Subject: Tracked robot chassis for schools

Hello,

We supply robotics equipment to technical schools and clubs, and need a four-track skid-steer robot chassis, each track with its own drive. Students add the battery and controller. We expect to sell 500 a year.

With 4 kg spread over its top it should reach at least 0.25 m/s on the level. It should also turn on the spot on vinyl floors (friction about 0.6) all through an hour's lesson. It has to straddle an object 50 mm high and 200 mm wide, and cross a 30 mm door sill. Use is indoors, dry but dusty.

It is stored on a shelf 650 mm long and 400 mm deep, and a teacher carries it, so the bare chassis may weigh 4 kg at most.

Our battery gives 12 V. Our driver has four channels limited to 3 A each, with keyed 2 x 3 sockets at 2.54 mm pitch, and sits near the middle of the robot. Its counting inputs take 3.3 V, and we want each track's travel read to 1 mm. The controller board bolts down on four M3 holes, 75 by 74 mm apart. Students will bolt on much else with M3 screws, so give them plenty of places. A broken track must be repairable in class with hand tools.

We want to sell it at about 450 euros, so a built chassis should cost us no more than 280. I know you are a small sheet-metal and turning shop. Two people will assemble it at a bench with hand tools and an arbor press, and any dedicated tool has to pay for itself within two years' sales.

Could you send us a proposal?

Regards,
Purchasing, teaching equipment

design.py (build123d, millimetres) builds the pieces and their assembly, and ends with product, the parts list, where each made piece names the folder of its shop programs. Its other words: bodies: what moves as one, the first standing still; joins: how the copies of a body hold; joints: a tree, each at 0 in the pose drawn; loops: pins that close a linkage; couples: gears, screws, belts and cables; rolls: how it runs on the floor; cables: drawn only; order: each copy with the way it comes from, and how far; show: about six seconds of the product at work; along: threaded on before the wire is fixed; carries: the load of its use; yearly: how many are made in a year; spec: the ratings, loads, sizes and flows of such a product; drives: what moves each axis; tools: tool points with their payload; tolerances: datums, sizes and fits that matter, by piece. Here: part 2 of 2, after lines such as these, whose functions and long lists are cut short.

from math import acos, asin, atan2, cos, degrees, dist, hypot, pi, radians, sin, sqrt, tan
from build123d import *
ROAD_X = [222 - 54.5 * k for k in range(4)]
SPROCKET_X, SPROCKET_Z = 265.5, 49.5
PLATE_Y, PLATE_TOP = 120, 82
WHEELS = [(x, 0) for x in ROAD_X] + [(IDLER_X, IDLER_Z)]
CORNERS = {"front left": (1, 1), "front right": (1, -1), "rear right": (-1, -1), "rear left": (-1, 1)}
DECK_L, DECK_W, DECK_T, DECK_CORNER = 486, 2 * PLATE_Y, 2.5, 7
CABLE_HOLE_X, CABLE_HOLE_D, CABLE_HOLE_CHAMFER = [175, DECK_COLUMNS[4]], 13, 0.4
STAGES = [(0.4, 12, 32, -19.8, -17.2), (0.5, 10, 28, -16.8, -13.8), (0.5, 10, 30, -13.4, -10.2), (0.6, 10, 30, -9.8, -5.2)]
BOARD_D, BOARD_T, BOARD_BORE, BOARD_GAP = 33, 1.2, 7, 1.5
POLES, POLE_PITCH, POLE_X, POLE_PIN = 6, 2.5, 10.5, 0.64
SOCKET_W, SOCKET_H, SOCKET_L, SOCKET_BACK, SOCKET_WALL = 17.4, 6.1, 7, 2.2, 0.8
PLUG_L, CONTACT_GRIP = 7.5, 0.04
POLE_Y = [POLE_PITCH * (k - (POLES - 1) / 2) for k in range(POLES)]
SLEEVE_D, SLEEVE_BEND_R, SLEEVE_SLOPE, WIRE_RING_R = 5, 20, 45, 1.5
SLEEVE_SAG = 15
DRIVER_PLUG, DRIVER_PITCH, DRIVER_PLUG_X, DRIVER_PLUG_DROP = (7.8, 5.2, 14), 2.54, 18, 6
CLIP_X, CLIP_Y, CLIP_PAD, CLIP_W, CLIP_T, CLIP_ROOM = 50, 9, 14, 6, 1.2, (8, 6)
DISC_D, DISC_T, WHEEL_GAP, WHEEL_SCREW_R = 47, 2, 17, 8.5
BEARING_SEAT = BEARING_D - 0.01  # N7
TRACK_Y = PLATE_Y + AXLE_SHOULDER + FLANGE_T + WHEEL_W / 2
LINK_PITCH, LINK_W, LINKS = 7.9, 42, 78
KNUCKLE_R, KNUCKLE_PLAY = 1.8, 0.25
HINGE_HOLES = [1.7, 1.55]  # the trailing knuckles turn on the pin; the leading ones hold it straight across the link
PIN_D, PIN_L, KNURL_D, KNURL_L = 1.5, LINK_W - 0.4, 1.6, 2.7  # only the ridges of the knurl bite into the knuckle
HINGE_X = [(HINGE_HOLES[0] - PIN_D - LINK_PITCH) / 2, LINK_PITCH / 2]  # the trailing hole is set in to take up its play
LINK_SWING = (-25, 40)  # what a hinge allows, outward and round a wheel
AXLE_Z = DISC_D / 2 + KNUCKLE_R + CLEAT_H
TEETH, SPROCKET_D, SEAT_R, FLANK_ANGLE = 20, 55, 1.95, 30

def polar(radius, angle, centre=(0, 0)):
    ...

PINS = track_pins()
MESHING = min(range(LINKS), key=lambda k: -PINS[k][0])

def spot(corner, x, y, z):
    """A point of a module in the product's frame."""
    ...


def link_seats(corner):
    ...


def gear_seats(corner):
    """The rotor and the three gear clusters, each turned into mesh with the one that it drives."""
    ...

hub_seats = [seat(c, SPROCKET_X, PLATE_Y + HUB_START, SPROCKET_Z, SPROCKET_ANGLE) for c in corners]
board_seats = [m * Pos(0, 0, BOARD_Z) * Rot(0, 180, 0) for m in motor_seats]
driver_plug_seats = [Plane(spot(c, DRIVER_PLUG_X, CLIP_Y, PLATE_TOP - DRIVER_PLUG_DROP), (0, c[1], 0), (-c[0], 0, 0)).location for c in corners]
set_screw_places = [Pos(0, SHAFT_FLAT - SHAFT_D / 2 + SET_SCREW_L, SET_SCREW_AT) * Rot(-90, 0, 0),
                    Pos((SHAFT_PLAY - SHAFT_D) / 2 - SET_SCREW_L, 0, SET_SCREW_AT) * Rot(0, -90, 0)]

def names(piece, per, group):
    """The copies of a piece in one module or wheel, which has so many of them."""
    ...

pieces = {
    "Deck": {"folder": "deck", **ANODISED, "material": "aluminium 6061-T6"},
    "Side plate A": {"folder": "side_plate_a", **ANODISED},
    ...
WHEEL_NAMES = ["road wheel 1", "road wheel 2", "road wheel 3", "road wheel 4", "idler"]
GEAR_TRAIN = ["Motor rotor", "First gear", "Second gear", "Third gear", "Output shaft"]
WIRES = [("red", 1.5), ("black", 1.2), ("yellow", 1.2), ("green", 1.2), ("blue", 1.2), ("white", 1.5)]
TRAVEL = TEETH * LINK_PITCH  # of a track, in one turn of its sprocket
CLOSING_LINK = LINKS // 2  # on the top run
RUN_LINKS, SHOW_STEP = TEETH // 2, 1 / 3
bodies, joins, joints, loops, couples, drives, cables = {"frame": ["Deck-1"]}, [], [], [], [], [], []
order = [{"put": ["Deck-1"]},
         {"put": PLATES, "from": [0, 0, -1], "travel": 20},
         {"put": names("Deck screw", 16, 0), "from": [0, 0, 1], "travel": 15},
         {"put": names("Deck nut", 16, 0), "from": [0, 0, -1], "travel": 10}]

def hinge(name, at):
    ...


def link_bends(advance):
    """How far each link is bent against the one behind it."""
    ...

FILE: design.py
def lead_way(corner, aside, rise):
    """The way of a lead's sleeve from under the outer cable hole to its clip, or that of a wire so far off its middle."""
    (outer, inner), y, z = CABLE_HOLE_X, SLEEVE_D / 2 + 0.1, PLATE_TOP + DECK_T / 2
    run, bow = SLEEVE_BEND_R * sin(radians(SLEEVE_SLOPE)), SLEEVE_BEND_R * (1 - cos(radians(SLEEVE_SLOPE)))
    laced = [(outer, y, z, SLEEVE_SLOPE), (outer - run, y, z + bow, 0), (inner + run, y, z + bow, 0), (inner, y, z, -SLEEVE_SLOPE)]
    hanging = [((outer + inner) / 2, y, z - bow - SLEEVE_SAG, 0)]
    clipped = [(CLIP_X + side * CLIP_W, CLIP_Y, PLATE_TOP - CLIP_T - CLIP_ROOM[1] / 2, 0) for side in (1, -1)]
    stations = [(outer + run, y, z - bow, 0), *(laced if corner[0] > 0 else hanging), (inner - run, y, z - bow, 0), *clipped]
    way = []
    for x, y, z, slope in stations:
        along, up = polar(1, slope)
        way.append(["frame", spot(corner, x + rise * up, y + aside, z + rise * along), [-corner[0] * along, 0, up]])
    return way


for m, (corner_name, corner) in enumerate(CORNERS.items()):
    one = lambda piece: f"{piece}-{m + 1}"
    step = lambda copies, way, travel: {"put": copies, "from": [0, corner[1] * way, 0], "travel": travel}
    links, pins = names("Track link", LINKS, m), names("Track pin", LINKS, m)
    shafts = [f"{corner_name} {name}" for name in ("rotor", "first gear", "second gear", "third gear", "sprocket")]
    sprocket = shafts[-1]

    # Gearmotor with its encoder
    joints.append(hinge(sprocket, spot(corner, SPROCKET_X, PLATE_Y, SPROCKET_Z)))
    bodies[sprocket] = [one(p) for p in ("Output shaft", "Hub", "Hub screw", "Inner sprocket", "Outer sprocket")]
    bodies[sprocket] += names("Set screw", 2, m) + names("Long standoff", 3, m) + names("Sprocket screw", 6, m)
    for k in reversed(range(len(STAGES))):
        bodies[shafts[k]] = [one(GEAR_TRAIN[k])]
        joints.append(hinge(shafts[k], (gear_seats(corner)[k] * Pos(0, 0, STAGES[k][4])).position))
        couples.append({"follows": shafts[k], "drive": shafts[k + 1], "ratio": -STAGES[k][2] / STAGES[k][1], "between": [one(p) for p in GEAR_TRAIN[k:k + 2]]})
    bodies[shafts[0]].append(one("Encoder magnet"))
    drives.append({"joint": sprocket, "by": [one("Motor can"), one("Motor rotor")], "rated": 0.28, "peak": 1.0, "speed": 148 * 6})  # peak: at the 3 A limit
    joins += [[one("Encoder magnet"), one("Motor rotor"), "press"], [one("Encoder board"), one("Brush cap"), "solder"],
              [one("Lead socket"), one("Encoder board"), "solder"], [one("Lead plug"), one("Lead socket"), "press"]]
    order += [{"group": f"{corner_name} board", "steps": [{"put": [one("Encoder board")]}, step([one("Lead socket")], -1, 8)]},
              {"group": f"{corner_name} gearmotor", "steps": [
                  {"put": [one(p) for p in ("Gearbox", "Output bush", "Motor can", "Brush cap", *GEAR_TRAIN)]},
                  step([f"@{corner_name} board"], -1, 15), step([one("Encoder magnet")], -1, 10)]},
              step([f"@{corner_name} gearmotor"], -1, 25), step(names("Motor screw", 4, m), 1, 10)]

    # Road wheels and idler
    for k, (wheel_name, (x, z)) in enumerate(zip(WHEEL_NAMES, WHEELS)):
        w, wheel = m * len(WHEELS) + k, f"{corner_name} {wheel_name}"
        discs, screws = names("Wheel disc", 2, w), names("Wheel screw", 6, w)
        axle_screw = (names("Axle screw", len(ROAD_X), m) + [one("Idler screw")])[k]
        outer_rings, inner_rings = names("Bearing outer ring", 2, w), names("Bearing inner ring", 2, w)
        bodies[wheel] = discs + screws + outer_rings + names("Short standoff", 3, w)
        joints.append(hinge(wheel, spot(corner, x, TRACK_Y, z)))
        joins += [[ring, disc_name, "press"] for ring, disc_name in zip(outer_rings, discs)]
        # Each bearing is pressed into its bare disc, and the axle lines up both discs before the last screws are tightened.
        order += [{"group": f"{wheel} outer half", "steps": [{"put": [discs[0]]}, step([outer_rings[0], inner_rings[0]], 1, 5)]},
                  {"group": wheel, "steps": [
                      {"put": [discs[1]]}, step([outer_rings[1], inner_rings[1]], -1, 5),
                      step(names("Short standoff", 3, w), 1, 5), step(screws[3:], -1, 10), step(names("Axle", 1, w), -1, 25),
                      step([f"@{wheel} outer half"], 1, 8), step(screws[:3], 1, 10), step(names("Retaining screw", 1, w), 1, 10)]},
                  step([f"@{wheel}"], 1, 40), {"put": [axle_screw], "path": [[0, -corner[1] * 20, 0], [0, 0, -z - AXLE_Z]]}]

    # Sprocket: a 2.8 mm setting pin stands in both index holes while the screws are tightened, and is drawn out again
    screws = names("Sprocket screw", 6, m)
    set_screw_ways = [list((hub_seats[m] * p).z_axis.direction) for p in set_screw_places]
    order += [{"group": sprocket, "steps": [
        {"put": [one("Hub")]}, step([one("Inner sprocket")], 1, 35), step(names("Long standoff", 3, m), 1, 5), step(screws[3:], -1, 10),
        step([one("Outer sprocket")], 1, 5), step(screws[:3] + [one("Hub screw")], 1, 20)]},
        step([f"@{sprocket}"], 1, 50),
        *[{"put": [name], "from": way, "travel": 6} for name, way in zip(names("Set screw", 2, m), set_screw_ways)]]

    # Track: each pin's knurl grips its own link, and the next link hinges on that pin. The sprocket's teeth draw the loop round without end;
    seats, track = link_seats(corner), f"{corner_name} track"
    link_bodies = [f"{corner_name} link {k + 1}" for k in range(LINKS)]
    bodies.update({name: [link_name, pin_name] for name, link_name, pin_name in zip(link_bodies, links, pins)})
    joins += [[pin_name, link_name, "press"] for pin_name, link_name in zip(pins, links)]
    joints.append({"name": track, "type": "slide", "on": "frame", "moves": link_bodies[0], "at": list(seats[0].position), "axis": list(seats[0].x_axis.direction),
                   "range": [-RUN_LINKS * LINK_PITCH, RUN_LINKS * LINK_PITCH]})
    couples.append({"follows": track, "drive": sprocket, "ratio": -corner[0] * TRAVEL / 360, "between": [links[MESHING], one("Outer sprocket")]})
    for k, x in enumerate(ROAD_X):  # the robot's weight presses the road wheels onto the lower run
        under = int((x - PINS[0][0] - KNUCKLE_R / 2) // LINK_PITCH)
        couples.append({"follows": f"{corner_name} {WHEEL_NAMES[k]}", "drive": track, "friction": True, "between": [names("Wheel disc", 2, m * len(WHEELS) + k)[0], links[under]]})
    bends = link_bends(0)
    for k in [*range(1, CLOSING_LINK), 0, *range(LINKS - 1, CLOSING_LINK, -1)]:
        behind, ahead, way = (link_bodies[k - 1], link_bodies[k], 1) if 0 < k < CLOSING_LINK else (link_bodies[k], link_bodies[k - 1], -1)
        joints.append({"name": f"{corner_name} hinge {k + 1}", "type": "hinge", "on": behind, "moves": ahead, "at": spot(corner, PINS[k][0], TRACK_Y, PINS[k][1]),
                       "axis": [0, -way * corner[0], 0], "range": [round(end - bends[k]) for end in LINK_SWING], "limp": True})
    loops.append({"between": link_bodies[CLOSING_LINK - 1:CLOSING_LINK + 1], "at": spot(corner, PINS[CLOSING_LINK][0], TRACK_Y, PINS[CLOSING_LINK][1]), "axis": [0, 1, 0]})
    # The track is closed with the idler low in its slot; the idler is then pushed up until the top run sags 3 to 5, and its screw tightened.
    order += [{"put": [links[k % LINKS]], "from": list(seats[k % LINKS].z_axis.direction), "travel": 12} for k in range(CLOSING_LINK + 1, CLOSING_LINK + LINKS)]
    order += [{"put": [links[CLOSING_LINK]], "path": [[-corner[0] * 5, 0, -6], [0, corner[1] * (LINK_W + 5), 0]],
               "turn": {"at": spot(corner, PINS[CLOSING_LINK][0], TRACK_Y, PINS[CLOSING_LINK][1]), "axis": [0, -corner[0], 0], "angle": 44}},
              step(pins, 1, LINK_W + 5)]

    # Lead: its free end reaches a driver in the middle of the deck, under it as drawn, or on top by way of either cable hole
    free_end = f"{corner_name} driver plug"
    bodies[free_end] = [one("Driver plug")]
    joints.append({"name": free_end, "type": "ball", "on": "frame", "moves": free_end, "at": list(driver_plug_seats[m].position), "axis": [1, 0, 0], "slack": True})
    joins.append([one("Lead clip"), "Deck-1", "glue"])
    inward = [-corner[0], 0, 0]
    order += [{"put": [one("Lead clip")], "from": [0, 0, -1], "travel": 10},
              {"put": [one("Lead plug")], "from": inward, "travel": 10},
              {"put": [one("Driver plug")], "from": [0, 0, -1], "travel": 10}]
    cables.append({"d": SLEEVE_D, "finish": "black plastic", "through": lead_way(corner, 0, 0)})
    for k, ((colour, d), y) in enumerate(zip(WIRES, POLE_Y)):
        start = board_seats[m] * Pos(POLE_X + SOCKET_BACK + 1.5 + PLUG_L, y, BOARD_T + SOCKET_H / 2)
        aside, rise = polar(WIRE_RING_R, 60 * k + 30)
        end = spot(corner, DRIVER_PLUG_X, CLIP_Y + round(aside) * DRIVER_PITCH, PLATE_TOP - DRIVER_PLUG_DROP + (0.5 - k // 3) * DRIVER_PITCH)
        cables.append({"d": d, "finish": f"{colour} plastic", "through": [["frame", list(start.position), inward], *lead_way(corner, aside, rise), [free_end, end, inward]]})


def running_gear(left, right):
    """Sprockets, idlers and hinges, when the tracks of each side have run forward by so many links."""
    values = {}
    for corner_name, (end, side) in CORNERS.items():
        run = left if side > 0 else right
        values[f"{corner_name} sprocket"] = run * 360 / TEETH
        values[f"{corner_name} idler"] = degrees(run * LINK_PITCH / (DISC_D / 2))
        values.update({f"{corner_name} hinge {k + 1}": now - drawn for k, (now, drawn) in enumerate(zip(link_bends(-end * run), link_bends(0))) if k != CLOSING_LINK})
    return {name: round(value, 3) + 0 for name, value in values.items()}


def show(*places):
    steps, before = [], running_gear(0, 0)
    for start, end in zip(((0, 0), *places), places):
        count = round(abs(end[0] - start[0]) / SHOW_STEP)
        for k in range(1, count + 1):
            left, right = (a + (b - a) * k / count for a, b in zip(start, end))
            now = {**running_gear(left, right), "roll": (left + right) / 2 * LINK_PITCH}
            steps.append({"move": {name: value for name, value in now.items() if value != before.get(name)}, "seconds": 1 / 30, "steady": True})
            before = now
    return steps


product = {
    "name": "Four-track skid-steer robot chassis",
    "yearly": 500,
    "pieces": pieces,
    "bodies": bodies,
    "joins": joins,
    "joints": joints,
    "loops": loops,
    "couples": couples,
    "drives": drives,
    "rolls": {"along": [1, 0, 0], "wheels": []},  # no wheel touches the floor: it runs on its tracks, and the road wheels roll on those
    # The chassis is sold without pack and driver: both rails come from the buyer's driver on the deck, by the four driver plugs.
    # Motor rail, 12 V, 3.6 A at rated pull and 12 A at most; its main fuse, switch and stop are the buyer's too.
    # One H-bridge a motor, with its current limit set to the plugs' 3 A, by the red and white wires (22 AWG) to poles 1 and 6.
    # On each encoder board a resettable fuse (holds 1.1 A, trips at 2.2 A) cuts off the motor of a jammed track, whatever the driver.
    # Sensor rail, the same 12 V ahead of the bridges, 10 mA a board: blue to pole 5, black to pole 2; each board makes its own 3.3 V from it.
    # Phases A and B, at 3.3 V: green from pole 4, yellow from pole 3.
    "cables": cables,
    "order": order,
    "show": show((RUN_LINKS, RUN_LINKS), (0, 0), (-RUN_LINKS, RUN_LINKS), (0, 0)),
    "carries": [{"on": ["Deck-1"], "newtons": 40}],
    "tools": [{"on": "Deck-1", "at": [0, 0, AXLE_Z + PLATE_TOP + DECK_T], "payload_kg": 4}],
    "tolerances": {
        "Wheel disc": {"features": [{"at": [BEARING_SEAT / 2, 0, DISC_T / 2], "size": [-0.009, 0.006]}]},  # 7 N7
        "Track link": {"features": [{"at": [HINGE_X[1], side * (LINK_W - KNURL_L) / 2, 0], "d": HINGE_HOLES[1], "size": [-0.05, 0.02]} for side in (1, -1)]},
        "Track pin": {"features": [{"at": [KNURL_D / 2, 0, KNURL_L / 2], "size": [-0.015, 0.02]}]}},
    "spec": {"grams": 3000, "volts": 12},
}
